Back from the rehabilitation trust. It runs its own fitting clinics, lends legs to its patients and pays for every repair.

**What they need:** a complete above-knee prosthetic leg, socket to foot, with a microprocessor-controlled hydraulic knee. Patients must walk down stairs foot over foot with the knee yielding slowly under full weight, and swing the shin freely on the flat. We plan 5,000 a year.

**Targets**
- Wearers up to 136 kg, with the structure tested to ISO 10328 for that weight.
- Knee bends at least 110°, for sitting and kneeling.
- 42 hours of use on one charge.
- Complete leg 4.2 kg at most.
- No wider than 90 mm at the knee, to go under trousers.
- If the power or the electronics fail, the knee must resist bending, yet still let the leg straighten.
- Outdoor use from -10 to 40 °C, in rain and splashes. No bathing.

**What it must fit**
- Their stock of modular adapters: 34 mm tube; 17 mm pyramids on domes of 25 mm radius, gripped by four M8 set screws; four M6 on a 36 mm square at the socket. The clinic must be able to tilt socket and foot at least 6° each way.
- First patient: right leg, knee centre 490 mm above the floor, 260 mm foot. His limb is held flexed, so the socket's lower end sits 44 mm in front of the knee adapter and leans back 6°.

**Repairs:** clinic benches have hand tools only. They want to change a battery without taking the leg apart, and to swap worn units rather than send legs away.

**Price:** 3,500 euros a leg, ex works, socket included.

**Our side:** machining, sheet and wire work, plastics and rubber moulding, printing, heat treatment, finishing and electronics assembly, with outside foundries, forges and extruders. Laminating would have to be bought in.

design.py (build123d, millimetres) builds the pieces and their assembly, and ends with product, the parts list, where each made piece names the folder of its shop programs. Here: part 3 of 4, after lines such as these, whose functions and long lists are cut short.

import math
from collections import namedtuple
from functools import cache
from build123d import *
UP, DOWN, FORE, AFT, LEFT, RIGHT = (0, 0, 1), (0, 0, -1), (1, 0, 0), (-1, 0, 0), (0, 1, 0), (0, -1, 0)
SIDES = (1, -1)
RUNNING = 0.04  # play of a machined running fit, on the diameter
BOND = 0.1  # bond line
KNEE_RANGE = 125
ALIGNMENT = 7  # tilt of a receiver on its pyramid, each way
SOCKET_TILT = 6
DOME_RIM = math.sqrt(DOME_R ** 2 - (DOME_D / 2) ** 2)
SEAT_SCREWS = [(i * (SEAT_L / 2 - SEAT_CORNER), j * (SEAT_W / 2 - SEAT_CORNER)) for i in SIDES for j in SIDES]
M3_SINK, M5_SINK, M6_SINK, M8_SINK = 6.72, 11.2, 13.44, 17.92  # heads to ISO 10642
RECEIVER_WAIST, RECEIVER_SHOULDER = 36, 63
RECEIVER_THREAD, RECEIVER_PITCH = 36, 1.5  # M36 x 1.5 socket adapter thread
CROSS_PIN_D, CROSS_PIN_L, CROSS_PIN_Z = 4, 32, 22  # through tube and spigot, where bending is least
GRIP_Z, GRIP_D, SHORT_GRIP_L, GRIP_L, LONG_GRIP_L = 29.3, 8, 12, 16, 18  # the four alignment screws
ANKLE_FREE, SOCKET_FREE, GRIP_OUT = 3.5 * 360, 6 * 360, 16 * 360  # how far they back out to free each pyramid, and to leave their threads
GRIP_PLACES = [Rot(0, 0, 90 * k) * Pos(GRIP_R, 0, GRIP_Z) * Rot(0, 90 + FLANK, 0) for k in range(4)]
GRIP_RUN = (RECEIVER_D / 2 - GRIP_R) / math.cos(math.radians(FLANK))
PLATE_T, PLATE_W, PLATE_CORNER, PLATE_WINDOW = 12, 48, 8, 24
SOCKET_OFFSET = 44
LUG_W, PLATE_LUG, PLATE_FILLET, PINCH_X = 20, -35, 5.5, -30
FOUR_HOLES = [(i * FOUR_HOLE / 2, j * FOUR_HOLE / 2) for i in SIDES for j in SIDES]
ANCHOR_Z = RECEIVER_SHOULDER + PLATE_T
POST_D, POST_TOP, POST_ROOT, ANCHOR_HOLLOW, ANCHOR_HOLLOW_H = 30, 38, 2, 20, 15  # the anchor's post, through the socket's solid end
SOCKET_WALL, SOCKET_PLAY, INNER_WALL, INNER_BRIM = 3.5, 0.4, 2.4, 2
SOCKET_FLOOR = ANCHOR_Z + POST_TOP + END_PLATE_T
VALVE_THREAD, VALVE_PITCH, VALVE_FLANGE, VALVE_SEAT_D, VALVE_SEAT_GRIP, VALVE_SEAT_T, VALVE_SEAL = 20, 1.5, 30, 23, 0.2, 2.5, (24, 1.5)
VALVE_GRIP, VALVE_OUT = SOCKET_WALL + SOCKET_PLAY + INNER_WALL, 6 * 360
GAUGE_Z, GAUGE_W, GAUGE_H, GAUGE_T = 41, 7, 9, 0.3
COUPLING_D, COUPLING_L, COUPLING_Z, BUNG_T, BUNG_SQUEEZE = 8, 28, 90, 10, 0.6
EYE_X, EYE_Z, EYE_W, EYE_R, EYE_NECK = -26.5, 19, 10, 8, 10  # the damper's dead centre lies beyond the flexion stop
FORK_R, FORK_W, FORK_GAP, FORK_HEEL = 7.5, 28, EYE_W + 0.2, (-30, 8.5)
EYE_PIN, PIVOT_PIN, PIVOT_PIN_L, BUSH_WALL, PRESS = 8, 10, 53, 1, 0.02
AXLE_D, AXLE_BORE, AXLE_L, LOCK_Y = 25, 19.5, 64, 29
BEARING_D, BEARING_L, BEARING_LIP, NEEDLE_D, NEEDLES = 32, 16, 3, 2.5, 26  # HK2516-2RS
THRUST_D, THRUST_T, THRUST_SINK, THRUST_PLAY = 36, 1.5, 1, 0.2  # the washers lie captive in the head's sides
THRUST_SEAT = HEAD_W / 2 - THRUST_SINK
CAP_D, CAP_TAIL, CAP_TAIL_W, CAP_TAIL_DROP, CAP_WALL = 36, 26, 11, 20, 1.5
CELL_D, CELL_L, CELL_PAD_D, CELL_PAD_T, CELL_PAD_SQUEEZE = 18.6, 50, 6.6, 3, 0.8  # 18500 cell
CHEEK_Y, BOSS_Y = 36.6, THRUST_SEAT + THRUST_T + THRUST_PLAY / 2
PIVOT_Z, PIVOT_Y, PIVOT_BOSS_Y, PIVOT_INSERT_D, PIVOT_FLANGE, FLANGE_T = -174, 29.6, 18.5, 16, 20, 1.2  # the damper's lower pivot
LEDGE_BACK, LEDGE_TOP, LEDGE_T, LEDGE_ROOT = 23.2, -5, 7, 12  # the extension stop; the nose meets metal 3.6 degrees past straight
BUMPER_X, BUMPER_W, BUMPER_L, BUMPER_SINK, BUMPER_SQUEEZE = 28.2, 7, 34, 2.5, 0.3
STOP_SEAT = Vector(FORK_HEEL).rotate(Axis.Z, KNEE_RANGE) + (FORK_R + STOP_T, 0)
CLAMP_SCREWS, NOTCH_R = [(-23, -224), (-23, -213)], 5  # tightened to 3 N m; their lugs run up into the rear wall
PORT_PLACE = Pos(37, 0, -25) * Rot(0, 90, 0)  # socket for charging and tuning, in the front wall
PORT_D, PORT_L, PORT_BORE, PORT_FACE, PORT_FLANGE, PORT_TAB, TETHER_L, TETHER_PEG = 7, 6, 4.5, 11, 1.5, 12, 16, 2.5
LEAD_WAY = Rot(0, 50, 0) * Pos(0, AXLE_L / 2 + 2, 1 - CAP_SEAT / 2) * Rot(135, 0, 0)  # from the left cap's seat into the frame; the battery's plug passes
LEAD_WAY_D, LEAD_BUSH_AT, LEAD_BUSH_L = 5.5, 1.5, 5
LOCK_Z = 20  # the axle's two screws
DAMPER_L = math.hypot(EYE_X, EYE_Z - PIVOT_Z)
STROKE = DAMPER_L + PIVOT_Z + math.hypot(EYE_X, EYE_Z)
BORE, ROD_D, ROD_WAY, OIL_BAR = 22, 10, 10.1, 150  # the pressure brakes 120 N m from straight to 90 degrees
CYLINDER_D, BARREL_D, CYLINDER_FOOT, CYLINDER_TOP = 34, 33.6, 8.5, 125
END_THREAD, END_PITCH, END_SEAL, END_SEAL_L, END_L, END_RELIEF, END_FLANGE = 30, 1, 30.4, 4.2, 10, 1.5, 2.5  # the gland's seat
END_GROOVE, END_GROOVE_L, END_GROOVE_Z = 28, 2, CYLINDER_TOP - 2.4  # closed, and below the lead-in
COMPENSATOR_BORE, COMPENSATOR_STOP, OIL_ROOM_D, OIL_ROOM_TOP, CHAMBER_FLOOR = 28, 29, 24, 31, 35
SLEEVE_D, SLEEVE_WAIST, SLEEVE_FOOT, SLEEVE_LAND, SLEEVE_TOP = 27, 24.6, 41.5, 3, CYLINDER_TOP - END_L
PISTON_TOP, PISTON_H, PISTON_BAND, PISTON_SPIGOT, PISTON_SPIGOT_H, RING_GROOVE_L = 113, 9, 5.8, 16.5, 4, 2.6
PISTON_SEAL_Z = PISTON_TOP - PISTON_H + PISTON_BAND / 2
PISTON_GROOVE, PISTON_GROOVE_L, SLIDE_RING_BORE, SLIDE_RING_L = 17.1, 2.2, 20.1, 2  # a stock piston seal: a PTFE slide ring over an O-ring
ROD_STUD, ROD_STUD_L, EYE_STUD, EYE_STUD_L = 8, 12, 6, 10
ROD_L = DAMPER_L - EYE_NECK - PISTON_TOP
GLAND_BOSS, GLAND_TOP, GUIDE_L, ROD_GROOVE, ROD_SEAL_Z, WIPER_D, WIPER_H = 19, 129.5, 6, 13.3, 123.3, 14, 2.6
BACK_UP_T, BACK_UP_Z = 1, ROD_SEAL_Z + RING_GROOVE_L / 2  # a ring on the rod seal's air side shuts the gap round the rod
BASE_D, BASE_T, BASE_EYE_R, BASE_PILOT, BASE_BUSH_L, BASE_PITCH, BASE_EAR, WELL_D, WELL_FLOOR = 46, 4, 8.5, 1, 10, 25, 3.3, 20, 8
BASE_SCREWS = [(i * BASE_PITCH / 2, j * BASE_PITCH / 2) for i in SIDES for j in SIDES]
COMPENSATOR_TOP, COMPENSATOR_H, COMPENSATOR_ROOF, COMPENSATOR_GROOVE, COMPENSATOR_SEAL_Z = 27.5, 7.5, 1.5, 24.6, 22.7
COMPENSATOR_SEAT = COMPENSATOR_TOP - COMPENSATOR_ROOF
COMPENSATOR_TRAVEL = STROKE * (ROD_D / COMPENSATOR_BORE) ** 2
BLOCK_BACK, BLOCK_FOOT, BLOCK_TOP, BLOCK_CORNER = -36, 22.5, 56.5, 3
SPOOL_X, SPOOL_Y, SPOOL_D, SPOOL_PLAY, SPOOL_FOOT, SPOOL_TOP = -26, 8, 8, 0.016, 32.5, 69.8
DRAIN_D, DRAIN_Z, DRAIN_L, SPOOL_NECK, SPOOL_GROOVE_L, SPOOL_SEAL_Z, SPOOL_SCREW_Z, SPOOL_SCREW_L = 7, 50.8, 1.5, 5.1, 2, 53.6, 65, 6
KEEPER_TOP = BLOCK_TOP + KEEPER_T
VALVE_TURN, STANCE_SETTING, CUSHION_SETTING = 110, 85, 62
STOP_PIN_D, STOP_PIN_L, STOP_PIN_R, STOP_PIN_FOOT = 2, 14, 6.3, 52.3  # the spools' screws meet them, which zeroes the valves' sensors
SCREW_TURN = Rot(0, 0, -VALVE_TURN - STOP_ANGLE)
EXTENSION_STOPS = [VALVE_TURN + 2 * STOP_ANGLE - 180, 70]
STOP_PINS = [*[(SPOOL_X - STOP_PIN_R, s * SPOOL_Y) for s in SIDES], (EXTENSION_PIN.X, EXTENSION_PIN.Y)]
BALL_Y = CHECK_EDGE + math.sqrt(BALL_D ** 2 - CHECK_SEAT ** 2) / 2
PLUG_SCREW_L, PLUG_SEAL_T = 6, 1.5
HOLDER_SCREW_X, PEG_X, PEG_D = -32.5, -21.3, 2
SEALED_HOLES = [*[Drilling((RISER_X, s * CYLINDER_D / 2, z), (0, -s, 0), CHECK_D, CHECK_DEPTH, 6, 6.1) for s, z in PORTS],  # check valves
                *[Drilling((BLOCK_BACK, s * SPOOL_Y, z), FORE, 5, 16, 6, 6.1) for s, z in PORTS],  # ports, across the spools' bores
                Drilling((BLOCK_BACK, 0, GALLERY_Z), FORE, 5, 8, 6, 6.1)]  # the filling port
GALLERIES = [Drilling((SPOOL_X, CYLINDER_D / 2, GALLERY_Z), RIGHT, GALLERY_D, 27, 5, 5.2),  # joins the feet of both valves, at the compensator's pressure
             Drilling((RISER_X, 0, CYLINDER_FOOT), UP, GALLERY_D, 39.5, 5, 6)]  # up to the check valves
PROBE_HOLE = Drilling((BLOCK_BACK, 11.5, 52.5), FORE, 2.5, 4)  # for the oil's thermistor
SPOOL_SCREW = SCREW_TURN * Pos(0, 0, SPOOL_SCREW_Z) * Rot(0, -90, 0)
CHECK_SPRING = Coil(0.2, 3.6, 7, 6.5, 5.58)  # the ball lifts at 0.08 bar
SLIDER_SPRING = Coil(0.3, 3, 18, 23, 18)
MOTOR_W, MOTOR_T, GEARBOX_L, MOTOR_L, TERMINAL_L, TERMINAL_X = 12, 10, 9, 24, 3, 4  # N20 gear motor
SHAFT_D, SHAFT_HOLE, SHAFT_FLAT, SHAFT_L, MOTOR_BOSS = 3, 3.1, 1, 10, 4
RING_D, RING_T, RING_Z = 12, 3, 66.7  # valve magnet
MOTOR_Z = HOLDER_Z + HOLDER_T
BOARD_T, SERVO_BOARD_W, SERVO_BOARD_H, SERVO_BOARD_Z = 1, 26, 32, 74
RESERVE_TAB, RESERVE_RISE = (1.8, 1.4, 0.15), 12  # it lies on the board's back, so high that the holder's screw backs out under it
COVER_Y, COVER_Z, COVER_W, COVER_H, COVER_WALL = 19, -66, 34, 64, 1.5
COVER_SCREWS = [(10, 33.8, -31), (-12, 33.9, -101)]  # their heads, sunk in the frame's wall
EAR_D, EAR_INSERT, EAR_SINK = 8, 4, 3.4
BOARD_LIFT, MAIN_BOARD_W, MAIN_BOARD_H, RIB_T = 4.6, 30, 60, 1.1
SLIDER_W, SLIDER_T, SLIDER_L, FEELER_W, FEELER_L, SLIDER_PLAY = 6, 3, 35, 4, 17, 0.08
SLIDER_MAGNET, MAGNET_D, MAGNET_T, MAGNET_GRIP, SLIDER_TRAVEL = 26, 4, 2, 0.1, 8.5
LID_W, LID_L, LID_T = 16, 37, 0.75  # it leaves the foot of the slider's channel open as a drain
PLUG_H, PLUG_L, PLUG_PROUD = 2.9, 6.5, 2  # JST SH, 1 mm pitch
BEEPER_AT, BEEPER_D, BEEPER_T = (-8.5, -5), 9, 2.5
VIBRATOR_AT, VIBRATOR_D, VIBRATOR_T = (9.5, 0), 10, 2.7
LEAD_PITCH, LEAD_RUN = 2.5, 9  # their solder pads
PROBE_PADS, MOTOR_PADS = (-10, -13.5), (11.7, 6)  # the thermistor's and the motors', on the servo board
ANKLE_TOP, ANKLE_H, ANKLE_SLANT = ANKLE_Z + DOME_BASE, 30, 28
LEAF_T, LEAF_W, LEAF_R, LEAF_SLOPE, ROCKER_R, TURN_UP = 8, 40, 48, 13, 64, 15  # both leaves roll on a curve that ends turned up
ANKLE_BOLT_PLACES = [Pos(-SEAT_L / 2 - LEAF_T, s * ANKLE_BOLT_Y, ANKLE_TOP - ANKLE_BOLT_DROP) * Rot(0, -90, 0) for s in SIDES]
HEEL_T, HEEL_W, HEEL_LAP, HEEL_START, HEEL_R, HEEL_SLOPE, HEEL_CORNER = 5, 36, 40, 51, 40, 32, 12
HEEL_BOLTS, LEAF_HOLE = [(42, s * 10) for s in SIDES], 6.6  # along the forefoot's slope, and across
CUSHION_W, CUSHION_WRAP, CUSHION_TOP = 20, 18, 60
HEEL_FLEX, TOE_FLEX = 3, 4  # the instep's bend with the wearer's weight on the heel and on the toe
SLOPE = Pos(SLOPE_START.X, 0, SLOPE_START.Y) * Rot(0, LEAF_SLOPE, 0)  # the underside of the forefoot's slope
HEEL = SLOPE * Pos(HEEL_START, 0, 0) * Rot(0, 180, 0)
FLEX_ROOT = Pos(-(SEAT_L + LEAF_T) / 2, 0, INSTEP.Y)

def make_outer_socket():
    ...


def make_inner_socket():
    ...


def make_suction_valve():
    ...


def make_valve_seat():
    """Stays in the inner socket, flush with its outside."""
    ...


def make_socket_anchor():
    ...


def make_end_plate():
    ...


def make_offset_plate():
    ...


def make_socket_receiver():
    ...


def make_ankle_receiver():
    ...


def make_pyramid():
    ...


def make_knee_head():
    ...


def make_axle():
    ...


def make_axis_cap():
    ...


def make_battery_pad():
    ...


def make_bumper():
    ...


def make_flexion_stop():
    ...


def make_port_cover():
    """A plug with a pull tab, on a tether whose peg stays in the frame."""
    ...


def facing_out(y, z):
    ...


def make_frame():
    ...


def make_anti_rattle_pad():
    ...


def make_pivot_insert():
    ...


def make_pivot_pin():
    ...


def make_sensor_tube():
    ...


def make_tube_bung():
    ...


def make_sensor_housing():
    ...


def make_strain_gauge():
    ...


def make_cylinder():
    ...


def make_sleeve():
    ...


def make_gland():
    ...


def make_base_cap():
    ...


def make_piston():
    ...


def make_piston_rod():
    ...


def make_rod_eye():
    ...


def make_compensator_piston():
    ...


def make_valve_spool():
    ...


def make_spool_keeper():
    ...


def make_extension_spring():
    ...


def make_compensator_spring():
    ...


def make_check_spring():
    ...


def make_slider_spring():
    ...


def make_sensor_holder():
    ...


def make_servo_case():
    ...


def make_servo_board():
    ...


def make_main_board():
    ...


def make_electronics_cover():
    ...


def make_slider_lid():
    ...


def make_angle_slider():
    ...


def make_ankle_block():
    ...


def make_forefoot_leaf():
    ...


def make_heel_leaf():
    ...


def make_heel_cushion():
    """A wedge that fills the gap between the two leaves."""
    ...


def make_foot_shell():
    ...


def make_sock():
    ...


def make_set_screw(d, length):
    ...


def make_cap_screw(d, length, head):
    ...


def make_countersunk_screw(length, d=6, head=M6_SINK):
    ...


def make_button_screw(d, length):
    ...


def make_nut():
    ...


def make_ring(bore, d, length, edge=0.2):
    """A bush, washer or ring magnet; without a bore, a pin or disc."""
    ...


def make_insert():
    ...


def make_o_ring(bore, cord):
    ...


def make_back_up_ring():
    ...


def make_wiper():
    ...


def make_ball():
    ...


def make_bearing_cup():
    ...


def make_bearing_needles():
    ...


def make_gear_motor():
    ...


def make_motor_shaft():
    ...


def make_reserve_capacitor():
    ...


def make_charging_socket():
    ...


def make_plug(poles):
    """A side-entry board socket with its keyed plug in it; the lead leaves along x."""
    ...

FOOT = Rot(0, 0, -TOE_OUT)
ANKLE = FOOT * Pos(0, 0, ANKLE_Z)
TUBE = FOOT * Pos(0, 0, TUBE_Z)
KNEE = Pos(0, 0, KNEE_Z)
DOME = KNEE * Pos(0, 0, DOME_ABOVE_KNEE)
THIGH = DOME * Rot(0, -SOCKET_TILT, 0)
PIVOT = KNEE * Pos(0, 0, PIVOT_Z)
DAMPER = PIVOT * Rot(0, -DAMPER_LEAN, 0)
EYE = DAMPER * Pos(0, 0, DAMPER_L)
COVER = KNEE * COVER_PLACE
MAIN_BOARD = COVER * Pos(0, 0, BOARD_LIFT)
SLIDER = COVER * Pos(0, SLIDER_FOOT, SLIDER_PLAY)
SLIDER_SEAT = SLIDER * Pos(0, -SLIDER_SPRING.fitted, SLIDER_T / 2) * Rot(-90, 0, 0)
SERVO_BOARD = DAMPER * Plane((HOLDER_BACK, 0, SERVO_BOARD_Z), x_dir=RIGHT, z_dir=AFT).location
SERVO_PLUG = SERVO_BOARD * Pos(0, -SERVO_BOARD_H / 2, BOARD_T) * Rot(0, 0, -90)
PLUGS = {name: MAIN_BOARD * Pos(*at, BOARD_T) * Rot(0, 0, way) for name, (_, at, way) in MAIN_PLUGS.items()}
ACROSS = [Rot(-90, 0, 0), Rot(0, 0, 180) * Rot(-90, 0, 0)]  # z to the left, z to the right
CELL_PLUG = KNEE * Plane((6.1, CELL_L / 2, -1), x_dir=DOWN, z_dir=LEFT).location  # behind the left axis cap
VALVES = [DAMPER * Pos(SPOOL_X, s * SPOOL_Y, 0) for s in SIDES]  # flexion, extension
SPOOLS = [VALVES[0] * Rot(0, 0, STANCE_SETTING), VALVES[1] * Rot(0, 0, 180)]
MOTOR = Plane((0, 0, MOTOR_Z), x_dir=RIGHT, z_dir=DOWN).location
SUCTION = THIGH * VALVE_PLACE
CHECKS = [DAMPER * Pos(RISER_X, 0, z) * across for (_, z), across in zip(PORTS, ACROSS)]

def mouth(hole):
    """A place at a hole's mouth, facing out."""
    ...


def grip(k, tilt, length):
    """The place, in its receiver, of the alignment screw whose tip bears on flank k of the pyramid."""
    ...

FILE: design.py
def compensator_at(knee):
    """How far the oil that the rod displaces moves the compensator at a knee angle."""
    eye = Vector(EYE_X, EYE_Z).rotate(Axis.Z, knee)
    return COMPENSATOR_TRAVEL * (DAMPER_L - math.hypot(eye.X, eye.Y - PIVOT_Z)) / STROKE


def at(place, x=0, y=0, z=0):
    return list((place * Pos(x, y, z)).position)


def way(place, direction):
    return list((place * Pos(*direction)).position - place.position)


def via(body, place, point, direction=None):
    """A point of a cable."""
    return [body, at(place, *point), *([way(place, direction)] if direction else [])]


def thread(male, d, pitch, z0, z1):
    return {"male": male, "d": d, "pitch": pitch, "from": [0, 0, z0], "to": [0, 0, z1]}


def copies(name, *numbers):
    return [f"{name}-{n}" for n in numbers]


def made(name, material, finish, **more):
    return {name: {"folder": name.lower().replace(" ", "_").replace("-", "_"), "material": material, "finish": finish, **more}}


def bought(name, sold_as, material, finish, grams, **more):
    return {name: {"bought": sold_as, "material": material, "finish": finish, "grams": grams, **more}}


def put(names, place=Location(), direction=UP, travel=30):
    return {"put": [names] if isinstance(names, str) else names, "from": way(place, direction), "travel": travel}


if __name__ == "__main__":
    pyramid, axis_cap, battery_pad, pivot_insert = make_pyramid(), make_axis_cap(), make_battery_pad(), make_pivot_insert()
    spool, check_spring, gauge, servo_plug = make_valve_spool(), make_check_spring(), make_strain_gauge(), make_plug(10)
    cup, needles, motor, shaft, ball, nut = make_bearing_cup(), make_bearing_needles(), make_gear_motor(), make_motor_shaft(), make_ball(), make_nut()
    grip_screw, seat_screw, pinch_screw = make_set_screw(GRIP_D, GRIP_L), make_countersunk_screw(10, 5, M5_SINK), make_cap_screw(5, 20, 8.5)

    assembly = Compound(children=[
        FOOT * make_foot_shell(),  # Foot shell-1
        FOOT * make_sock(),  # Sock-1
        FOOT * SLOPE * make_forefoot_leaf(),  # Forefoot leaf-1
        FOOT * HEEL * make_heel_leaf(),  # Heel leaf-1
        FOOT * Plane.XZ.offset(-CUSHION_W / 2).location * make_heel_cushion(),  # Heel cushion-1
        FOOT * Pos(0, 0, ANKLE_TOP) * make_ankle_block(),  # Ankle block-1
        *[FOOT * place * make_button_screw(8, 20) for place in ANKLE_BOLT_PLACES],  # Ankle bolt
        *[FOOT * SLOPE * Pos(x, y, -HEEL_T) * Rot(180, 0, 0) * make_button_screw(6, 20) for x, y in HEEL_BOLTS],  # Foot bolt
        *[FOOT * SLOPE * Pos(x, y, LEAF_T) * nut for x, y in HEEL_BOLTS],  # Foot nut
        ANKLE * pyramid,  # Pyramid-1
        *[ANKLE * Pos(x, y, DOME_RIM) * seat_screw for x, y in SEAT_SCREWS],  # Pyramid screw

        ANKLE * make_ankle_receiver(),  # Ankle receiver-1
        *[ANKLE * grip(k, 0, GRIP_L) * grip_screw for k in range(4)],  # Alignment screw
        TUBE * make_sensor_tube(),  # Sensor tube-1
        *[TUBE * Rot(0, 0, turn) * Pos(0, 0, GAUGE_Z) * gauge for turn in (0, 180)],  # Strain gauge
        TUBE * make_sensor_housing(),  # Sensor housing-1
        TUBE * Pos(0, -CROSS_PIN_L / 2, CROSS_PIN_Z) * ACROSS[0] * make_ring(0, CROSS_PIN_D + PRESS / 2, CROSS_PIN_L, 0.4),  # Cross pin-1
        TUBE * Pos(0, 0, COUPLING_Z) * make_tube_bung(),  # Tube bung-1
        TUBE * Pos(0, 0, COUPLING_Z) * make_ring(0, COUPLING_D, COUPLING_L, 1),  # Tube coupling-1

        KNEE * make_frame(),  # Frame-1
        *[KNEE * Pos(x, LUG_W / 2, z) * ACROSS[0] * pinch_screw for x, z in CLAMP_SCREWS],  # Pinch screw
        *[PIVOT * across * pivot_insert for across in ACROSS],  # Pivot insert
        PIVOT * ACROSS[0] * make_pivot_pin(),  # Pivot pin-1
        *[PIVOT * across * Pos(0, 0, PIVOT_Y + FLANGE_T) * make_countersunk_screw(12) for across in ACROSS],  # Pivot screw
        KNEE * make_anti_rattle_pad(),  # Anti-rattle pad-1
        KNEE * Pos(BUMPER_X, 0, LEDGE_TOP) * make_bumper(),  # Bumper-1
        KNEE * Pos(STOP_SEAT.X, 0, STOP_SEAT.Y) * Rot(0, -90, 0) * make_flexion_stop(),  # Flexion stop-1
        KNEE * ACROSS[0] * make_axle(),  # Axle-1
        *[KNEE * Pos(0, s * LOCK_Y, LOCK_Z) * make_set_screw(3, 10) for s in SIDES],  # Axle screw
        KNEE * ACROSS[0] * Pos(0, 0, -CELL_L / 2) * make_ring(0, CELL_D, CELL_L, 0.6),  # Battery-1
        KNEE * LEAD_WAY * Pos(0, 0, LEAD_BUSH_AT) * make_ring(1.3, LEAD_WAY_D + 0.5, LEAD_BUSH_L, 0.5),  # Grommet-1
        *[KNEE * across * Pos(0, 0, CELL_L / 2) * battery_pad for across in ACROSS],  # Battery pad
        *[KNEE * Rot(0, CAP_TAIL_DROP, 0) * cheek.location * axis_cap for cheek in facing_out(CHEEK_Y, 0)],  # Axis cap
        KNEE * PORT_PLACE * make_charging_socket(),  # Charging socket-1
        KNEE * PORT_PLACE * Pos(0, 0, PORT_FLANGE) * make_port_cover(),  # Port cover-1

        COVER * make_electronics_cover(),  # Electronics cover-1
        *[KNEE * Pos(*head) * ACROSS[0] * Pos(0, 0, -EAR_SINK) * make_insert() for head in COVER_SCREWS],  # Cover insert
        *[KNEE * Pos(*head) * ACROSS[0] * make_countersunk_screw(10, 3, M3_SINK) for head in COVER_SCREWS],  # Cover screw
        MAIN_BOARD * make_main_board(),  # Main board-1
        PLUGS["battery"] * make_plug(3),  # Battery plug-1
        CELL_PLUG * make_plug(3),  # Battery plug-2
        PLUGS["charger"] * make_plug(4),  # Charger plug-1
        PLUGS["sensor"] * make_plug(5),  # Sensor plug-1
        PLUGS["servo"] * servo_plug,  # Servo plug-1
        COVER * Pos(*BEEPER_AT, COVER_WALL) * make_ring(0, BEEPER_D, BEEPER_T),  # Beeper-1
        COVER * Pos(*VIBRATOR_AT, COVER_WALL) * make_ring(0, VIBRATOR_D, VIBRATOR_T),  # Vibration unit-1
        SLIDER * make_angle_slider(),  # Angle slider-1
        SLIDER * Pos(0, SLIDER_L - SLIDER_MAGNET, SLIDER_T - MAGNET_T) * make_ring(0, MAGNET_D, MAGNET_T),  # Slider magnet-1
        SLIDER_SEAT * make_slider_spring(),  # Slider spring-1
        COVER * Pos(0, (COVER_H - LID_L) / 2, -LID_T) * make_slider_lid(),  # Slider lid-1

        KNEE * make_knee_head(),  # Knee head-1
        *[KNEE * across * Pos(0, 0, THRUST_SEAT - BEARING_L / 2) * cup for across in ACROSS],  # Bearing cup
        *[KNEE * across * Pos(0, 0, THRUST_SEAT - BEARING_L / 2) * needles for across in ACROSS],  # Bearing needles
        *[KNEE * across * Pos(0, 0, THRUST_SEAT) * make_ring(AXLE_D + THRUST_PLAY, THRUST_D, THRUST_T) for across in ACROSS],  # Thrust washer
        DOME * pyramid,  # Pyramid-2
        *[DOME * Pos(x, y, DOME_RIM) * seat_screw for x, y in SEAT_SCREWS],  # Pyramid screw
        EYE * ACROSS[0] * Pos(0, 0, -FORK_W / 2) * make_ring(0, EYE_PIN + PRESS / 2, FORK_W, 0.5),  # Eye pin-1

        DAMPER * make_cylinder(),  # Cylinder-1
        DAMPER * make_sleeve(),  # Sleeve-1
        DAMPER * make_gland(),  # Gland-1
        DAMPER * Pos(0, 0, SLEEVE_TOP) * make_ring(ROD_D, ROD_D + 2 * BUSH_WALL, GUIDE_L, 0.3),  # Rod bush-1
        DAMPER * Pos(0, 0, ROD_SEAL_Z) * make_o_ring(10, 2),  # Rod seal-1
        DAMPER * Pos(0, 0, BACK_UP_Z) * make_back_up_ring(),  # Back-up ring-1
        DAMPER * Pos(0, 0, GLAND_TOP - WIPER_H) * make_wiper(),  # Wiper-1
        DAMPER * make_base_cap(),  # Base cap-1
        *[DAMPER * across * Pos(0, 0, CYLINDER_D / 2 - BASE_BUSH_L) * make_ring(PIVOT_PIN, PIVOT_PIN + 2 * BUSH_WALL, BASE_BUSH_L, 0.3) for across in ACROSS],  # Pivot bush
        *[DAMPER * Pos(x, y, CYLINDER_FOOT - BASE_T) * Rot(180, 0, 0) * make_cap_screw(3, 12, 5.5) for x, y in BASE_SCREWS],  # Base screw
        DAMPER * Pos(0, 0, END_GROOVE_Z) * make_o_ring(28, 1.5),  # Cap seal-1
        DAMPER * make_compensator_piston(),  # Compensator piston-1
        DAMPER * Pos(0, 0, COMPENSATOR_SEAL_Z) * make_o_ring(24.2, 2),  # Compensator seal-1
        DAMPER * Pos(0, 0, WELL_FLOOR) * make_compensator_spring(),  # Compensator spring-1
        DAMPER * Pos(0, 0, CHAMBER_FLOOR) * make_extension_spring(),  # Extension spring-1
        DAMPER * make_piston(),  # Piston-1
        DAMPER * Pos(0, 0, PISTON_SEAL_Z) * make_o_ring(17, 1.8),  # Piston seal-1
        DAMPER * Pos(0, 0, PISTON_SEAL_Z - SLIDE_RING_L / 2) * make_ring(SLIDE_RING_BORE, BORE, SLIDE_RING_L),  # Slide ring-1
        DAMPER * Pos(0, 0, PISTON_TOP) * make_piston_rod(),  # Piston rod-1
        EYE * make_rod_eye(),  # Rod eye-1
        EYE * ACROSS[0] * Pos(0, 0, -EYE_W / 2) * make_ring(EYE_PIN + RUNNING, EYE_PIN + 2 * BUSH_WALL, EYE_W, 0.3),  # Eye bush-1
        *[DAMPER * mouth(hole) * make_set_screw(5, 5) for hole in GALLERIES],  # Passage plug
        *[check * Pos(0, 0, BALL_Y) * ball for check in CHECKS],  # Check ball
        *[check * Pos(0, 0, CYLINDER_D / 2 + PLUG_SEAL_T - PLUG_SCREW_L - CHECK_SPRING.fitted) * check_spring for check in CHECKS],  # Check spring
        *[DAMPER * mouth(hole) * make_ring(6.7, 11, PLUG_SEAL_T, 0.1) for hole in SEALED_HOLES],  # Plug seal
        *[DAMPER * mouth(hole) * Pos(0, 0, PLUG_SEAL_T) * make_button_screw(6, PLUG_SCREW_L) for hole in SEALED_HOLES],  # Plug screw
        DAMPER * mouth(PROBE_HOLE) * Pos(0, 0, -PROBE_HOLE.depth) * make_ring(0, PROBE_HOLE.d - BOND, PROBE_HOLE.depth, 0.5),  # Oil thermistor-1

        *[place * spool for place in SPOOLS],  # Valve spool
        *[place * Pos(0, 0, SPOOL_SEAL_Z) * make_o_ring(5, 1.6) for place in SPOOLS],  # Spool seal
        *[place * Pos(0, 0, RING_Z) * make_ring(SPOOL_D + RUNNING, RING_D, RING_T) for place in SPOOLS],  # Valve magnet
        *[place * SPOOL_SCREW * Pos(0, 0, SHAFT_FLAT + SPOOL_SCREW_L) * make_set_screw(3, SPOOL_SCREW_L) for place in SPOOLS],  # Spool screw
        *[place * SCREW_TURN * MOTOR * shaft for place in SPOOLS],  # Motor shaft
        *[place * MOTOR * motor for place in VALVES],  # Gear motor
        DAMPER * Pos(0, 0, BLOCK_TOP) * make_spool_keeper(),  # Spool keeper-1
        DAMPER * Pos(SPOOL_X, 0, KEEPER_TOP) * make_cap_screw(2.5, 6, 4.5),  # Keeper screw-1
        *[DAMPER * Pos(x, y, STOP_PIN_FOOT) * make_ring(0, STOP_PIN_D + PRESS / 2, STOP_PIN_L) for x, y in STOP_PINS],  # Stop pin
        DAMPER * make_sensor_holder(),  # Sensor holder-1
        DAMPER * Pos(HOLDER_SCREW_X, 0, MOTOR_Z) * make_cap_screw(2.5, 20, 4.5),  # Holder screw-1
        SERVO_BOARD * make_servo_board(),  # Servo board-1
        SERVO_PLUG * servo_plug,  # Servo plug-2
        SERVO_BOARD * Pos(0, RESERVE_RISE) * Rot(180, 0, 0) * make_reserve_capacitor(),  # Reserve capacitor-1
        DAMPER * make_servo_case(),  # Servo case-1

        THIGH * make_socket_receiver(),  # Socket receiver-1
        *[THIGH * grip(k, SOCKET_TILT, GRIP_L) * grip_screw for k in (1, 3)],  # Alignment screw
        THIGH * grip(0, SOCKET_TILT, SHORT_GRIP_L) * make_set_screw(GRIP_D, SHORT_GRIP_L),  # Short alignment screw-1
        THIGH * grip(2, SOCKET_TILT, LONG_GRIP_L) * make_set_screw(GRIP_D, LONG_GRIP_L),  # Long alignment screw-1
        THIGH * Pos(0, 0, RECEIVER_SHOULDER) * make_offset_plate(),  # Offset plate-1
        THIGH * Pos(PINCH_X, LUG_W / 2, RECEIVER_SHOULDER + PLATE_T / 2) * ACROSS[0] * pinch_screw,  # Pinch screw-3
        *[THIGH * Pos(SOCKET_OFFSET + x, y, RECEIVER_SHOULDER) * Rot(180, 0, 0) * make_countersunk_screw(20) for x, y in FOUR_HOLES],  # Anchor screw
        THIGH * Pos(SOCKET_OFFSET, 0, ANCHOR_Z) * make_socket_anchor(),  # Socket anchor-1
        THIGH * make_outer_socket(),  # Outer socket-1
        THIGH * make_inner_socket(),  # Inner socket-1
        THIGH * Pos(SOCKET_OFFSET, 0, ANCHOR_Z + POST_TOP) * make_end_plate(),  # End plate-1
        THIGH * Pos(SOCKET_OFFSET, 0, SOCKET_FLOOR) * make_countersunk_screw(20, 8, M8_SINK),  # End screw-1
        SUCTION * make_valve_seat(),  # Valve seat-1
        SUCTION * make_suction_valve(),  # Suction valve-1
        SUCTION * Pos(0, 0, -VALVE_GRIP - 0.4 * VALVE_SEAL[1]) * make_o_ring(*VALVE_SEAL),  # Socket seal-1
    ])

    ALLOY, ALUMINIUM, NYLON, BLUE = "aluminium 7075-T6", "aluminium 6061-T6", "PA6-GF30", "#232d40"
    SCREW_SIDES = ("front", "left", "rear", "right")
    ANKLE_SCREWS = copies("Alignment screw", 1, 2, 3, 4)
    SOCKET_SCREWS = ["Short alignment screw-1", "Alignment screw-5", "Long alignment screw-1", "Alignment screw-6"]
    ALIGNMENT_SCREWS = [(f"{joint} screw {side}", copy, body, place * seat)
                        for joint, names, body, place in (("ankle", ANKLE_SCREWS, "shin", ANKLE), ("socket", SOCKET_SCREWS, "thigh", THIGH))
                        for side, copy, seat in zip(SCREW_SIDES, names, GRIP_PLACES)]
    SUCTION_SET = "screw-in one-way socket valve with seat ring, M20 x 1.5"
    PLUG_END = (PLUG_PROUD, 0, PLUG_H / 2)

    product = {
        "name": "Above-knee prosthesis with a microprocessor-controlled hydraulic knee",
        "yearly": 5000,
        "pieces": {
            **made("Outer socket", "PA12", "#121216 gloss paint"),
            **made("Inner socket", "LDPE", "#b9bbc0 plastic"),
            **made("Socket anchor", ALLOY, "aluminium", threads=[thread(False, 8, 1.25, POST_TOP, ANCHOR_HOLLOW_H + 4)]),
            **made("End plate", ALLOY, "aluminium"),
            **made("Offset plate", ALLOY, "aluminium", threads=[thread(False, RECEIVER_THREAD, RECEIVER_PITCH, 0, PLATE_T)]),
            **made("Socket receiver", ALLOY, "#8e8c8a anodised aluminium", threads=[thread(True, RECEIVER_THREAD, RECEIVER_PITCH, ANCHOR_Z, RECEIVER_SHOULDER)]),
            **made("Ankle receiver", ALLOY, "#1c1c1f anodised aluminium"),
            **made("Pyramid", "stainless steel 420", "stainless steel"),
            **made("Knee head", ALLOY, "aluminium"),
            **made("Axle", "bearing steel 100Cr6", "chrome"),
            **made("Axis cap", "TPU", BLUE + " plastic"),
            **made("Battery pad", "foam", "black foam"),
            **made("Bumper", "TPU", "#d8a030 plastic"),
            **made("Flexion stop", NYLON, "black plastic"),
            **made("Port cover", "silicone", "grey rubber"),
            **made("Frame", "aluminium A356", BLUE + " paint"),
            **made("Anti-rattle pad", "rubber NBR", "black rubber"),
            **made("Pivot insert", ALLOY, "black anodised aluminium"),
            **made("Pivot pin", "stainless steel 420", "stainless steel"),
            **made("Sensor tube", ALLOY, "#77787a anodised aluminium"),
            **made("Tube bung", "foam", "black foam"),
            **made("Sensor housing", "ABS", "#26272b plastic"),
            **made("Cylinder", ALLOY, "aluminium", threads=[thread(False, END_THREAD, END_PITCH, CYLINDER_TOP - END_SEAL_L, SLEEVE_TOP)]),
            **made("Sleeve", ALLOY, "#55564f anodised aluminium"),

            **made("Gland", ALLOY, "aluminium", threads=[thread(True, END_THREAD, END_PITCH, SLEEVE_TOP, END_GROOVE_Z - END_GROOVE_L / 2)]),
            **made("Base cap", ALLOY, "aluminium"),
            **made("Piston", ALLOY, "aluminium", threads=[thread(False, ROD_STUD, 1.25, PISTON_TOP, PISTON_TOP - PISTON_H - PISTON_SPIGOT_H)]),
            **made("Piston rod", "steel C45", "chrome", threads=[thread(True, ROD_STUD, 1.25, -ROD_STUD_L, 0), thread(False, EYE_STUD, 1, ROD_L, ROD_L - EYE_STUD_L - 2)]),
            **made("Rod eye", "stainless steel 420", "stainless steel", threads=[thread(True, EYE_STUD, 1, -EYE_NECK - EYE_STUD_L, -EYE_NECK)]),
            **made("Compensator piston", ALLOY, "aluminium"),
            **made("Valve spool", "stainless steel 420", "stainless steel"),
            **made("Spool keeper", "stainless steel 304", "stainless steel"),
            **made("Extension spring", "spring steel", "steel"),
            **made("Compensator spring", "stainless steel 304", "stainless steel"),
            **made("Check spring", "spring steel", "steel"),
            **made("Slider spring", "stainless steel 304", "stainless steel"),
            **made("Sensor holder", NYLON, "black plastic"),
            **made("Servo case", "PC-ABS", "#8d9096 plastic"),
            **made("Servo board", "FR4", "green"),
            **made("Main board", "FR4", "green"),
            **made("Electronics cover", "PC-ABS", "dark grey plastic"),
            **made("Angle slider", "acetal (POM)", "white plastic"),
            **made("Slider lid", "PC", "dark grey plastic"),
            **made("Ankle block", ALUMINIUM, "aluminium"),
            **made("Forefoot leaf", "spring steel", "black paint"),
            **made("Heel leaf", "spring steel", "black paint"),
            **made("Heel cushion", "foam", "grey foam"),
            **made("Foot shell", "silicone", "#dc9a7c plastic"),
            **bought("Sock", "prosthetic foot sock, polyethylene fibre, size 26", "fabric", "white fabric", 15),
            **bought("Suction valve", SUCTION_SET, "ABS", "white plastic", 5, threads=[thread(True, VALVE_THREAD, VALVE_PITCH, -VALVE_GRIP - VALVE_SEAT_T, -SOCKET_WALL)]),
            **bought("Valve seat", SUCTION_SET, "ABS", "white plastic", 1,
                     threads=[thread(False, VALVE_THREAD, VALVE_PITCH, INNER_WALL - VALVE_GRIP, -VALVE_GRIP - VALVE_SEAT_T)]),
            **bought("Strain gauge", "foil strain gauge, half bridge 2 x 1000 ohm", "polyimide", "#c08030 plastic", 0.1),
            **bought("Bearing cup", "sealed drawn cup needle bearing HK2516-2RS, 25 x 32 x 16", "case-hardened sheet steel", "bright steel", 18),
            **bought("Bearing needles", "sealed drawn cup needle bearing HK2516-2RS, 25 x 32 x 16", "bearing steel 100Cr6 needles in a steel cage", "bright steel", 9),
            **bought("Thrust washer", "PTFE thrust washer 25.2 x 36 x 1.5", "PTFE", "white plastic", 1.7),
            **bought("Battery", "lithium-ion cell 18500, 3.7 V 2000 mAh, with protection circuit, thermistor and socket", "steel", "blue plastic", 34),
            **bought("Charging socket", "panel socket 7 mm, 4 poles, 5 V 1 A, with lead", "brass", "nickel", 2),
            **bought("Grommet", "slit cable grommet 6 x 5, for a 1.3 lead", "rubber NBR", "black rubber", 0.1),
            **bought("Tube coupling", "sealed in-line cable connector 8 x 28, 4 poles, 1 A, keyed plug and socket", "PA6", "black plastic", 2),
            **bought("Oil thermistor", "NTC bead thermistor 10 kohm, 2.4 x 4, with leads", "epoxy", "black plastic", 0.05),
            **bought("Eye pin", "hardened dowel pin 8 m6 x 28, steel, ISO 8734", "hardened steel, 60 HRC", "ground steel", 11),
            **bought("Eye bush", "wrapped composite bush 8 x 10 x 10", "mild steel strip with sintered bronze and PTFE lining", "tin-plated steel", 2.1),
            **bought("Pivot bush", "wrapped composite bush 10 x 12 x 10", "mild steel strip with sintered bronze and PTFE lining", "tin-plated steel", 2.6),
            **bought("Rod bush", "wrapped composite bush 10 x 12 x 6", "mild steel strip with sintered bronze and PTFE lining", "tin-plated steel", 1.6),
            **bought("Back-up ring", "PTFE back-up ring 10 x 13.3 x 1, scarf-cut", "PTFE", "white plastic", 0.1, flexible=True),
            **bought("Slide ring", "PTFE slide ring 20.1 x 22 x 2 of a double-acting piston seal, for a groove 17.1 x 2.2, 400 bar", "PTFE", "white plastic", 0.3, flexible=True),
            **bought("Wiper", "rod wiper 10 x 14 x 2.6, press-in", "rubber NBR", "black rubber", 0.3),
            **bought("Plug seal", "sealing washer M6, 6.7 x 11 x 1.5, steel with a bonded NBR lip, 400 bar", "steel", "zinc steel", 0.4),
            **bought("Gear motor", "micro metal gear motor N20, 3 V, 100 rpm", "steel", "zinc steel", 8.5),
            **bought("Motor shaft", "micro metal gear motor N20, 3 V, 100 rpm", "steel", "steel", 1.5),
            **bought("Reserve capacitor", "flat supercapacitor 220 mF 5.5 V, 0.3 ohm, -40 to 85 C, 21 x 14 x 2.2, with solder tabs", "aluminium laminate film", "grey plastic", 1),
            **bought("Valve magnet", "ring magnet 12 x 8 x 3, magnetised across, neodymium", "neodymium magnet", "nickel", 1.4),
            **bought("Beeper", "piezo beeper 9 x 2.5, 3 V 3 mA, with leads", "PBT", "black plastic", 0.3),
            **bought("Vibration unit", "coin vibration motor 10 x 2.7, 3 V 70 mA, with leads", "steel", "nickel", 0.9),
            **bought("Charger plug", "JST SH connector, side entry, 4 poles, 1 A, with plug", "PA6", "white plastic", 0.2),
            **bought("Battery plug", "JST SH connector, side entry, 3 poles, 1 A, with plug", "PA6", "white plastic", 0.1),
            **bought("Sensor plug", "JST SH connector, side entry, 5 poles, 1 A, with plug", "PA6", "white plastic", 0.2),
            **bought("Servo plug", "JST SH connector, side entry, 10 poles, 1 A, with plug", "PA6", "white plastic", 0.3),
            "Slider magnet": {"bought": "MAGNET 4x2"},
            "Check ball": {"bought": "BALL 4"},
            "Cap seal": {"bought": "ORING 28x1.5", "material": "rubber NBR"},
            "Piston seal": {"bought": "ORING 17x1.8", "material": "rubber NBR"},
            "Compensator seal": {"bought": "ORING 24x2", "material": "rubber NBR"},
            "Rod seal": {"bought": "ORING 10x2", "material": "rubber NBR"},
            "Socket seal": {"bought": "ORING 24x1.5", "material": "rubber NBR"},
            "Spool seal": {"bought": "ORING 5x1.6", "material": "rubber NBR"},
            "Alignment screw": {"bought": "ISO4026 M8x16"},
            "Short alignment screw": {"bought": "ISO4026 M8x12"},
            "Long alignment screw": {"bought": "ISO4026 M8x18"},
            "Pyramid screw": {"bought": "ISO10642 M5x10"},
            "End screw": {"bought": "ISO10642 M8x20"},
            "Axle screw": {"bought": "ISO4026 M3x10"},
            "Cross pin": {"bought": "ISO2338 4x32"},
            "Stop pin": {"bought": "ISO2338 2x14", "finish": "stainless steel"},
            "Spool screw": {"bought": "ISO4026 M3x6"},
            "Passage plug": {"bought": "ISO4026 M5x5"},
            "Plug screw": {"bought": "ISO7380 M6x6"},
            "Pinch screw": {"bought": "ISO4762 M5x20"},
            "Holder screw": {"bought": "ISO4762 M2.5x20"},
            "Keeper screw": {"bought": "ISO4762 M2.5x6"},
            "Base screw": {"bought": "ISO4762 M3x12"},
            "Anchor screw": {"bought": "ISO10642 M6x20"},
            "Pivot screw": {"bought": "ISO10642 M6x12", "finish": "blackened steel"},
            "Cover screw": {"bought": "ISO10642 M3x10"},
            "Cover insert": {"bought": "INSERT M3x4"},
            "Ankle bolt": {"bought": "ISO7380 M8x20"},
            "Foot bolt": {"bought": "ISO7380 M6x20"},
            "Foot nut": {"bought": "ISO7040 M6"},
        },
        "bodies": {
            "foot": ["Forefoot leaf-1", "Heel leaf-1", "Heel cushion-1", "Sock-1", "Foot shell-1", *copies("Foot bolt", 1, 2), *copies("Foot nut", 1, 2)],
            "ankle": ["Ankle block-1", "Pyramid-1", *copies("Pyramid screw", 1, 2, 3, 4), *copies("Ankle bolt", 1, 2)],
            "shin": ["Ankle receiver-1", "Sensor tube-1", "Cross pin-1", "Sensor housing-1", "Tube bung-1", "Tube coupling-1", "Frame-1", "Pivot pin-1", "Anti-rattle pad-1",
                     "Bumper-1", "Flexion stop-1", "Axle-1", "Battery-1", "Grommet-1", "Charging socket-1", "Port cover-1", "Electronics cover-1", "Main board-1", "Charger plug-1",
                     "Sensor plug-1", "Servo plug-1", "Beeper-1", "Vibration unit-1", "Slider spring-1", "Slider lid-1",
                     *[copy for name in ("Strain gauge", "Pinch screw", "Pivot insert", "Pivot screw", "Axle screw", "Battery pad", "Battery plug", "Axis cap", "Cover insert", "Cover screw")
                       for copy in copies(name, 1, 2)]],
            "head": ["Knee head-1", "Pyramid-2", *copies("Pyramid screw", 5, 6, 7, 8), "Eye pin-1",
                     *[copy for name in ("Bearing cup", "Bearing needles", "Thrust washer") for copy in copies(name, 1, 2)]],
            "thigh": ["Socket receiver-1", "Offset plate-1", "Pinch screw-3", "Socket anchor-1", "End plate-1", "End screw-1", "Outer socket-1", "Inner socket-1", "Valve seat-1",
                      "Socket seal-1", *copies("Anchor screw", 1, 2, 3, 4)],
            "suction valve": ["Suction valve-1"],
            "damper": ["Cylinder-1", "Sleeve-1", "Gland-1", "Cap seal-1", "Rod bush-1", "Rod seal-1", "Back-up ring-1", "Wiper-1", "Base cap-1", "Compensator spring-1", "Extension spring-1",
                       "Spool keeper-1", "Keeper screw-1", "Oil thermistor-1", "Sensor holder-1", "Holder screw-1", "Servo board-1", "Reserve capacitor-1", "Servo plug-2", "Servo case-1", "Stop pin-3",
                       *copies("Base screw", 1, 2, 3, 4), *copies("Plug seal", 1, 2, 3, 4, 5), *copies("Plug screw", 1, 2, 3, 4, 5),
                       *[copy for name in ("Pivot bush", "Passage plug", "Stop pin", "Check ball", "Check spring", "Gear motor")
                         for copy in copies(name, 1, 2)]],  # the oil lifts the balls
            "rod": ["Piston rod-1", "Piston-1", "Piston seal-1", "Slide ring-1", "Rod eye-1", "Eye bush-1"],
            "compensator": ["Compensator piston-1", "Compensator seal-1"],
            **{body: [f"{name}-{n}" for name in ("Valve spool", "Spool seal", "Valve magnet", "Spool screw", "Motor shaft")] for n, body in ((1, "flexion spool"), (2, "extension spool"))},
            "slider": ["Angle slider-1", "Slider magnet-1"],
            **{name: [copy] for name, copy, _, _ in ALIGNMENT_SCREWS},
        },
        "joins": [
            ["Outer socket-1", "Socket anchor-1", "glue"], ["End plate-1", "Outer socket-1", "glue"], ["Valve seat-1", "Inner socket-1", "press"],
            ["Heel cushion-1", "Heel leaf-1", "glue"], ["Ankle receiver-1", "Sensor tube-1", "glue"], ["Cross pin-1", "Ankle receiver-1", "press"],
            ["Sensor housing-1", "Sensor tube-1", "glue"], ["Tube bung-1", "Sensor tube-1", "press"], ["Tube coupling-1", "Tube bung-1", "press"],
            ["Frame-1", "Sensor tube-1", "clamp"], ["Bumper-1", "Frame-1", "press"], ["Grommet-1", "Frame-1", "press"],
            *[[copy, "Frame-1", "glue"] for copy in ("Flexion stop-1", "Anti-rattle pad-1", "Charging socket-1")],
            ["Electronics cover-1", "Frame-1", "glue"],  # a bead of silicone seals its rim
            *[[copy, "Electronics cover-1", "glue"] for copy in ("Main board-1", "Beeper-1", "Vibration unit-1", "Slider lid-1")],
            *[[f"{name} plug-1", "Main board-1", "solder"] for name in ("Battery", "Charger", "Sensor", "Servo")],
            ["Battery pad-2", "Axis cap-2", "glue"],  # the cell is unplugged on the left, and comes out with the right cap
            ["Battery plug-2", "Battery-1", "glue"],  # it comes on the cell's protection board
            ["Servo plug-2", "Servo board-1", "solder"], ["Servo board-1", "Sensor holder-1", "glue"], ["Servo case-1", "Sensor holder-1", "snap"],
            ["Reserve capacitor-1", "Servo board-1", "solder"],  # by its tabs, after its body is bonded to the board
            ["Slider magnet-1", "Angle slider-1", "press"], ["Port cover-1", "Charging socket-1", "press"], ["Port cover-1", "Frame-1", "press"],
            ["Eye bush-1", "Rod eye-1", "press"], ["Eye pin-1", "Knee head-1", "press"], ["Rod bush-1", "Gland-1", "press"], ["Wiper-1", "Gland-1", "press"],
            ["Oil thermistor-1", "Cylinder-1", "glue"], ["Stop pin-3", "Cylinder-1", "press"],
            *[[plug, "Cylinder-1", "glue"] for plug in copies("Passage plug", 1, 2)],  # thread sealant
            # Thread locker
            *[[screw, "Pivot pin-1", "glue"] for screw in copies("Pivot screw", 1, 2)], *[[screw, "Frame-1", "glue"] for screw in copies("Axle screw", 1, 2)],
            *[[screw, "Ankle block-1", "glue"] for screw in copies("Ankle bolt", 1, 2) + copies("Pyramid screw", 1, 2, 3, 4)],
            *[[screw, "Knee head-1", "glue"] for screw in copies("Pyramid screw", 5, 6, 7, 8)],
            ["Piston-1", "Piston rod-1", "glue"], ["Rod eye-1", "Piston rod-1", "glue"], ["Gland-1", "Cylinder-1", "glue"],
            *[[f"Spool screw-{n}", f"Valve spool-{n}", "glue"] for n in (1, 2)],
            # One of each on the left and on the right
            *[join for n in (1, 2) for join in (
                [f"Strain gauge-{n}", "Sensor tube-1", "glue"], [f"Bearing cup-{n}", "Knee head-1", "press"], [f"Pivot insert-{n}", "Frame-1", "press"],
                [f"Axis cap-{n}", "Frame-1", "snap"], [f"Cover insert-{n}", "Electronics cover-1", "press"],  # the cover's inserts are set hot
                [f"Battery pad-{n}", "Battery-1", "glue"], [f"Pivot bush-{n}", "Base cap-1", "press"], [f"Stop pin-{n}", "Cylinder-1", "press"],
                [f"Valve magnet-{n}", f"Valve spool-{n}", "glue"], [f"Gear motor-{n}", "Sensor holder-1", "glue"])],
        ],
        "joints": [
            {"name": "foot flexure", "type": "hinge", "on": "foot", "moves": "ankle", "at": at(FOOT * FLEX_ROOT), "axis": way(FOOT, LEFT),
             "range": [-HEEL_FLEX, TOE_FLEX], "flexes": "Forefoot leaf-1"},
            {"name": "ankle alignment", "type": "ball", "on": "ankle", "moves": "shin", "at": at(ANKLE), "axis": UP,
             "range": {"tilt": [-ALIGNMENT, ALIGNMENT], "lean": [-ALIGNMENT, ALIGNMENT], "turn": [-3, 3]},
             "after": {f"ankle screw {side}": ANKLE_FREE for side in SCREW_SIDES}, "holds_by": [ANKLE_SCREWS[0], "Pyramid-1"]},
            {"name": "knee", "type": "hinge", "on": "shin", "moves": "head", "at": at(KNEE), "axis": RIGHT, "range": [0, KNEE_RANGE],
             "holds_by": "load"},  # the wearer moves it; the oil behind the valves brakes or locks it
            {"name": "socket alignment", "type": "ball", "on": "head", "moves": "thigh", "at": at(DOME), "axis": UP,
             "range": {"tilt": [SOCKET_TILT - ALIGNMENT, SOCKET_TILT + ALIGNMENT], "lean": [-ALIGNMENT, ALIGNMENT], "turn": [-3, 3]},
             "lifts_off": True,  # only once its four screws are backed out, like the shin; the turn of both is mere play
             "after": {f"socket screw {side}": SOCKET_FREE for side in SCREW_SIDES}, "holds_by": [SOCKET_SCREWS[0], "Pyramid-2"]},
            {"name": "damper pivot", "type": "hinge", "on": "shin", "moves": "damper", "at": at(PIVOT), "axis": LEFT},
            {"name": "piston", "type": "slide", "on": "damper", "moves": "rod", "at": at(DAMPER, z=PISTON_TOP), "axis": way(DAMPER, DOWN), "range": [0, STROKE]},
            {"name": "compensator", "type": "slide", "on": "damper", "moves": "compensator", "at": at(DAMPER, z=COMPENSATOR_TOP), "axis": way(DAMPER, DOWN),
             "range": [COMPENSATOR_TOP - COMPENSATOR_STOP, COMPENSATOR_TOP - COMPENSATOR_H - CYLINDER_FOOT - BASE_PILOT],
             "holds_by": "load"},
            {"name": "flexion valve", "type": "hinge", "on": "damper", "moves": "flexion spool", "at": at(VALVES[0], z=BLOCK_TOP), "axis": way(DAMPER, UP),
             "range": [-STANCE_SETTING, VALVE_TURN - STANCE_SETTING]},
            {"name": "extension valve", "type": "hinge", "on": "damper", "moves": "extension spool", "at": at(VALVES[1], z=BLOCK_TOP), "axis": way(DAMPER, UP), "range": EXTENSION_STOPS},
            {"name": "angle slider", "type": "slide", "on": "shin", "moves": "slider", "at": at(SLIDER), "axis": DOWN, "range": [-1, SLIDER_TRAVEL]},
            {"name": "suction valve", "type": "screw", "on": "thigh", "moves": "suction valve", "at": at(SUCTION), "axis": way(SUCTION, UP), "pitch": VALVE_PITCH,
             "range": [0, VALVE_OUT], "comes_out": True},  # for drawing the limb in, and for lifting the inner socket out
            *[{"name": name, "type": "screw", "on": body, "moves": name, "at": at(place, z=GRIP_RUN), "axis": way(place, UP), "pitch": 1.25,
               "range": [0, GRIP_OUT], "comes_out": True}
              for name, _, body, place in ALIGNMENT_SCREWS],
        ],
        "loops": [{"between": ["rod", "head"], "at": at(EYE), "axis": LEFT}],
        "stops": [{"joint": "knee", "at": 0, "between": ["Knee head-1", "Bumper-1"]}, {"joint": "knee", "at": KNEE_RANGE, "between": ["Knee head-1", "Flexion stop-1"]},
                  {"joint": "flexion valve", "at": VALVE_TURN - STANCE_SETTING, "between": ["Spool screw-1", "Stop pin-1"]},
                  *[{"joint": "extension valve", "at": stop, "between": ["Spool screw-2", f"Stop pin-{n}"]} for n, stop in enumerate(EXTENSION_STOPS, 2)]],
        "followers": [{"joint": "angle slider", "between": ["Angle slider-1", "Knee head-1"], "toward": -1}],
        "bends": [["Sock-1", ANKLE_SCREWS[2]]],  # the cuff gives way as the rear screw is backed out
        "springs": [
            {"copy": "Extension spring-1", "from": ["damper", at(DAMPER, z=CHAMBER_FLOOR)], "to": ["rod", at(DAMPER, z=PISTON_TOP - PISTON_H)]},
            {"copy": "Compensator spring-1", "from": ["damper", at(DAMPER, z=WELL_FLOOR)], "to": ["compensator", at(DAMPER, z=COMPENSATOR_SEAT)]},
            {"copy": "Slider spring-1", "from": ["shin", at(SLIDER_SEAT)], "to": ["slider", at(SLIDER_SEAT, z=SLIDER_SPRING.fitted)]},
        ],
        # A motor works only against its spool's seal. Seal and gearbox keep the balanced spool where it is set, with no current.
        "drives": [{"joint": joint, "by": [f"Gear motor-{n}", f"Motor shaft-{n}"], "rated": 0.03, "peak": 0.055, "speed": 600}
                   for n, joint in ((1, "flexion valve"), (2, "extension valve"))],
        # Rails: 3.7 V from the cell, 1 A at most and 45 mA on average; a 2 A fuse; 3.3 V from a regulator on each board, 100 mA; 5 V 0.5 A from the charging socket.
        # The servo board's bridges and gates have a rail of their own, 3.4 V and 0.8 A, which the cell and the reserve capacitor feed through a diode each.
        # Battery and its thermistor: three cores from the cell's plug, round the axle's end and through the left boss, to the main board.
        # Charging socket: four cores to the charger plug; two are the serial line by which the prosthetist zeroes and tunes the knee. No lead crosses the knee.
        # Valve motors: a bridge each on the servo board, 0.39 A stalled; two leads each, and the ten-core servo lead.
        # Valve positions and oil temperature: two Hall sensors on the servo board and a thermistor in the block, by the servo lead.
        # Knee angle: a three-axis Hall sensor on the main board, over the slider.
        # Ankle moment: two half bridges, whose leads are soldered on after threading, to the tube's coupling; from there to the sensor plug and the main board's amplifier.
        # Both of its leads have a turn of slack, so that the coupling is mated outside, before the tube enters the clamp.
        # The upper lead has four cores and a screen, which the sensor plug's first pole grounds.
        # Beeper and vibration unit: a transistor each on the main board, two leads each.
        # There is no stop button: when supply, controller or servo lead fails, the servo board by itself drives the flexion valve shut, from the reserve capacitor.
        "cables": [
            {"d": 1.3, "finish": "red plastic", "through": [
                via("shin", CELL_PLUG, PLUG_END, FORE), via("shin", KNEE, (-2, 33.5, -5), (-1, 0.4, -0.5)), via("shin", KNEE * LEAD_WAY, (0, 0, 1), UP),
                via("shin", KNEE * LEAD_WAY, (0, 0, LEAD_BUSH_AT + LEAD_BUSH_L), UP), via("shin", KNEE, (-18.5, 28, -20), DOWN), via("shin", KNEE, (-21, 27, -39), DOWN),
                via("shin", PLUGS["battery"], PLUG_END, AFT)]},
            {"d": 2, "finish": "black rubber", "through": [
                via("shin", KNEE * PORT_PLACE, (0, 0, -PORT_L), DOWN), via("shin", KNEE, (24.5, 0, -34), DOWN), via("shin", KNEE, (24, 14, -56), (0, 0.4, -1)),
                via("shin", KNEE, (22, 16, -100), DOWN), via("shin", KNEE, (13, 22, -112), (-1, 0.6, 0)), via("shin", PLUGS["charger"], PLUG_END, AFT)]},
            {"d": 2.4, "finish": "black rubber", "through": [
                via("damper", SERVO_PLUG, PLUG_END, FORE), via("damper", DAMPER, (-39, 10, 47), LEFT), via("damper", DAMPER, (-34, 20, 57), (0.3, 0.1, 1)),
                via("shin", PLUGS["servo"], PLUG_END, AFT)]},
            *[{"d": 1, "finish": "grey plastic", "through": [
                *[via("shin", TUBE * Rot(0, 0, turn), (s * 17.8, 0, GAUGE_Z), (0, s, 0)) for turn in (11, 42, 74)],
                via("shin", TUBE, (0, s * 16.2, GAUGE_Z), (-s, -s, 0)), via("shin", TUBE, (-s * 6, s * 8, GAUGE_Z + 12), UP),
                *[via("shin", TUBE * Rot(0, 0, 90 * k), (-s * r, 0, GAUGE_Z + 21 + 4 * k), (0, -s, 0.4)) for k, r in enumerate((9, 9, 9, 7, 4))],
                via("shin", TUBE, (0, s * 0.6, COUPLING_Z), UP)]} for s in SIDES],
            {"d": 2, "finish": "grey plastic", "through": [
                via("shin", TUBE, (0, 0, COUPLING_Z + COUPLING_L), UP),
                *[via("shin", TUBE * Rot(0, 0, 90 * k), (0, -r, COUPLING_Z + COUPLING_L + 14 + 4 * k), (1, 0, rise))
                  for k, (r, rise) in enumerate(((4, 1), (8, 0.3), (10, 0.25), (10, 0.25), (10, 0.4)))],
                via("shin", PIVOT, (12, 0, -8), UP), via("shin", PIVOT, (20, 3, 6), UP), via("shin", PIVOT, (17, 16, 40), (-0.3, 0.4, 1)),
                via("shin", PLUGS["sensor"], PLUG_END, AFT)]},
            *[{"d": 0.5, "finish": "grey plastic", "through": [
                via("damper", DAMPER, Vector(PROBE_HOLE.at) + (0, s * 0.5, 0), AFT), via("damper", SERVO_BOARD, (PROBE_PADS[0] - s * LEAD_PITCH / 2, PROBE_PADS[1], BOARD_T), DOWN)]}
              for s in SIDES],
            *[{"d": 0.6, "finish": finish, "through": [
                via("damper", valve, (0, s * TERMINAL_X, MOTOR_Z + MOTOR_L + 2), AFT), via("damper", valve, (-MOTOR_T / 2 - 2, s * 3, MOTOR_Z + MOTOR_L - 2), DOWN),
                *[via("damper", SERVO_BOARD * Pos(-side * MOTOR_PADS[0], MOTOR_PADS[1] + side * s * LEAD_PITCH / 2), point, direction)
                  for point, direction in (((-s * 0.5, 3, -3), RIGHT), ((0, 0, 0), UP))]]}
              for valve, side in zip(VALVES, SIDES) for s, finish in zip(SIDES, ("red plastic", "black plastic"))],
            *[{"d": 0.5, "finish": finish, "through": [
                via("shin", COVER, (x + s * LEAD_PITCH / 2, y + d / 2 - 0.2, COVER_WALL + 0.6), LEFT), via("shin", COVER, (x + s * LEAD_PITCH / 2, y + LEAD_RUN, BOARD_LIFT), UP)]}
              for (x, y), d in ((BEEPER_AT, BEEPER_D), (VIBRATOR_AT, VIBRATOR_D)) for s, finish in zip(SIDES, ("red plastic", "black plastic"))],
        ],
        "order": [
            {"put": ["Forefoot leaf-1"]},
            put("Heel cushion-1", FOOT, AFT), put("Heel leaf-1", FOOT * SLOPE, DOWN), put(copies("Foot bolt", 1, 2), FOOT * SLOPE, DOWN), put(copies("Foot nut", 1, 2), FOOT * SLOPE),
            put("Ankle block-1", FOOT, FORE), put(copies("Ankle bolt", 1, 2), FOOT, AFT), put("Pyramid-1"), put(copies("Pyramid screw", 1, 2, 3, 4)),
            put("Sock-1", FOOT, DOWN, 150), put("Foot shell-1", FOOT, DOWN, 150),  # both are stretched on, toe first
            {"group": "sensor tube", "steps": [
                {"put": ["Sensor tube-1"]}, put("Ankle receiver-1", TUBE, DOWN), put("Cross pin-1", TUBE, LEFT, 40), put("Strain gauge-1", TUBE, FORE), put("Strain gauge-2", TUBE, AFT),
                {"group": "coupling", "steps": [{"put": ["Tube coupling-1"]}, put("Tube bung-1", TUBE, DOWN)]}, put("@coupling", travel=80), put("Sensor housing-1", travel=170)]},
            put("@sensor tube"),
            *[put(copy, place) for _, copy, _, place in ALIGNMENT_SCREWS[:4]],
            {"group": "knee", "steps": [
                {"put": ["Frame-1"]},
                *[put(f"Pivot insert-{n}", across) for n, across in zip((1, 2), ACROSS)], put("Anti-rattle pad-1", KNEE, AFT, 100),
                put("Charging socket-1", PORT_PLACE), put("Port cover-1", PORT_PLACE), put("Bumper-1"), put("Flexion stop-1", KNEE, AFT, 60),
                {"group": "main electronics", "steps": [
                    {"put": ["Electronics cover-1"]}, put(copies("Cover insert", 1, 2), COVER),
                    {"group": "slider", "steps": [{"put": ["Angle slider-1"]}, put("Slider magnet-1", COVER)]},
                    put("@slider", COVER, DOWN), put("Slider spring-1", COVER, DOWN), put("Slider lid-1", COVER, DOWN), put(["Beeper-1", "Vibration unit-1"], COVER),
                    {"group": "main board", "steps": [{"put": ["Main board-1"]}, put(["Battery plug-1", "Charger plug-1", "Sensor plug-1", "Servo plug-1"], COVER)]},
                    put("@main board", COVER)]},
                {"put": ["@main electronics"], "path": [[0, -20, 0], [0, 0, 135]]}, put(copies("Cover screw", 1, 2), KNEE, LEFT), put("Grommet-1", LEAD_WAY, DOWN),
                {"group": "damper and head", "steps": [
                    {"put": ["Cylinder-1"]},
                    *[put(f"Passage plug-{n}", DAMPER * mouth(hole)) for n, hole in enumerate(GALLERIES, 1)],
                    *[put(f"Check {name}-{n}", check) for n, check in zip((1, 2), CHECKS) for name in ("ball", "spring")],
                    *[put(f"Plug {name}-{n}", DAMPER * mouth(hole)) for n, hole in enumerate(SEALED_HOLES[:4], 1) for name in ("seal", "screw")],
                    {"group": "compensator", "steps": [{"put": ["Compensator piston-1"]}, put("Compensator seal-1", DAMPER)]},
                    put("@compensator", DAMPER, DOWN), put("Compensator spring-1", DAMPER, DOWN),
                    {"group": "base", "steps": [{"put": ["Base cap-1"]}, put("Pivot bush-1", DAMPER, LEFT), put("Pivot bush-2", DAMPER, RIGHT)]},
                    put("@base", DAMPER, DOWN), put(copies("Base screw", 1, 2, 3, 4), DAMPER, DOWN), put("Sleeve-1", DAMPER, travel=100), put("Extension spring-1", DAMPER, travel=100),
                    {"group": "piston", "steps": [  # the slide ring is stretched on over a cone, and sized
                        {"put": ["Piston-1"]}, put("Piston seal-1", DAMPER), put("Slide ring-1", DAMPER), put("Piston rod-1", DAMPER)]},
                    put("@piston", DAMPER, travel=40),
                    {"group": "gland", "steps": [
                        {"put": ["Gland-1"]}, put("Back-up ring-1", DAMPER, DOWN), put("Rod seal-1", DAMPER, DOWN),  # the cut ring is curled to pass the bore
                        put("Rod bush-1", DAMPER, DOWN), put("Wiper-1", DAMPER), put("Cap seal-1", DAMPER, DOWN)]},
                    put("@gland", DAMPER, travel=70), put("Rod eye-1", DAMPER), put("Eye bush-1", DAMPER, LEFT),
                    {"group": "flexion spool", "steps": [{"put": ["Valve spool-1"]}, put("Spool seal-1", DAMPER)]},
                    {"group": "extension spool", "steps": [{"put": ["Valve spool-2"]}, put("Spool seal-2", DAMPER)]},
                    put("@flexion spool", DAMPER, travel=110), put("@extension spool", DAMPER, travel=110),
                    put("Spool keeper-1", DAMPER, AFT), put("Keeper screw-1", DAMPER), put(copies("Stop pin", 1, 2, 3), DAMPER),
                    # The closed circuit is filled under vacuum with the rod out; 0.9 ml more then lifts the compensator off its stop
                    *[put(f"Plug {name}-5", DAMPER, AFT) for name in ("seal", "screw")],
                    # Each spool's screw is set to a gauge, as the key for its motor's flat
                    *[put(f"Spool screw-{n}", place * SPOOL_SCREW) for n, place in enumerate(SPOOLS, 1)], put("Oil thermistor-1", DAMPER, AFT),
                    put(copies("Valve magnet", 1, 2), DAMPER),
                    {"group": "servo unit", "steps": [{"put": ["Sensor holder-1"]}, *[put([f"Gear motor-{n}", f"Motor shaft-{n}"], DAMPER) for n in (1, 2)]]},
                    put("@servo unit", DAMPER, travel=80), put("Holder screw-1", DAMPER, travel=80),
                    {"group": "servo board", "steps": [{"put": ["Servo board-1"]}, put("Servo plug-2", SERVO_BOARD), put("Reserve capacitor-1", SERVO_BOARD, DOWN)]},
                    put("@servo board", SERVO_BOARD),
                    put("Servo case-1", DAMPER, travel=80),
                    {"group": "head", "steps": [
                        {"put": ["Knee head-1"]}, *[put([f"Bearing cup-{n}", f"Bearing needles-{n}"], across) for n, across in zip((1, 2), ACROSS)],
                        put("Pyramid-2"), put(copies("Pyramid screw", 5, 6, 7, 8))]},
                    put("@head", KNEE, FORE, 40), put("Eye pin-1", KNEE, LEFT, 40), *[put(f"Thrust washer-{n}", across) for n, across in zip((1, 2), ACROSS)]]},
                put("@damper and head", DAMPER, travel=220), put("Pivot pin-1", KNEE, LEFT, 70),
                put("Axle-1", KNEE, LEFT, 80), put(copies("Axle screw", 1, 2)), put("Battery-1", KNEE, LEFT, 80), put("Battery plug-2", KNEE, LEFT),
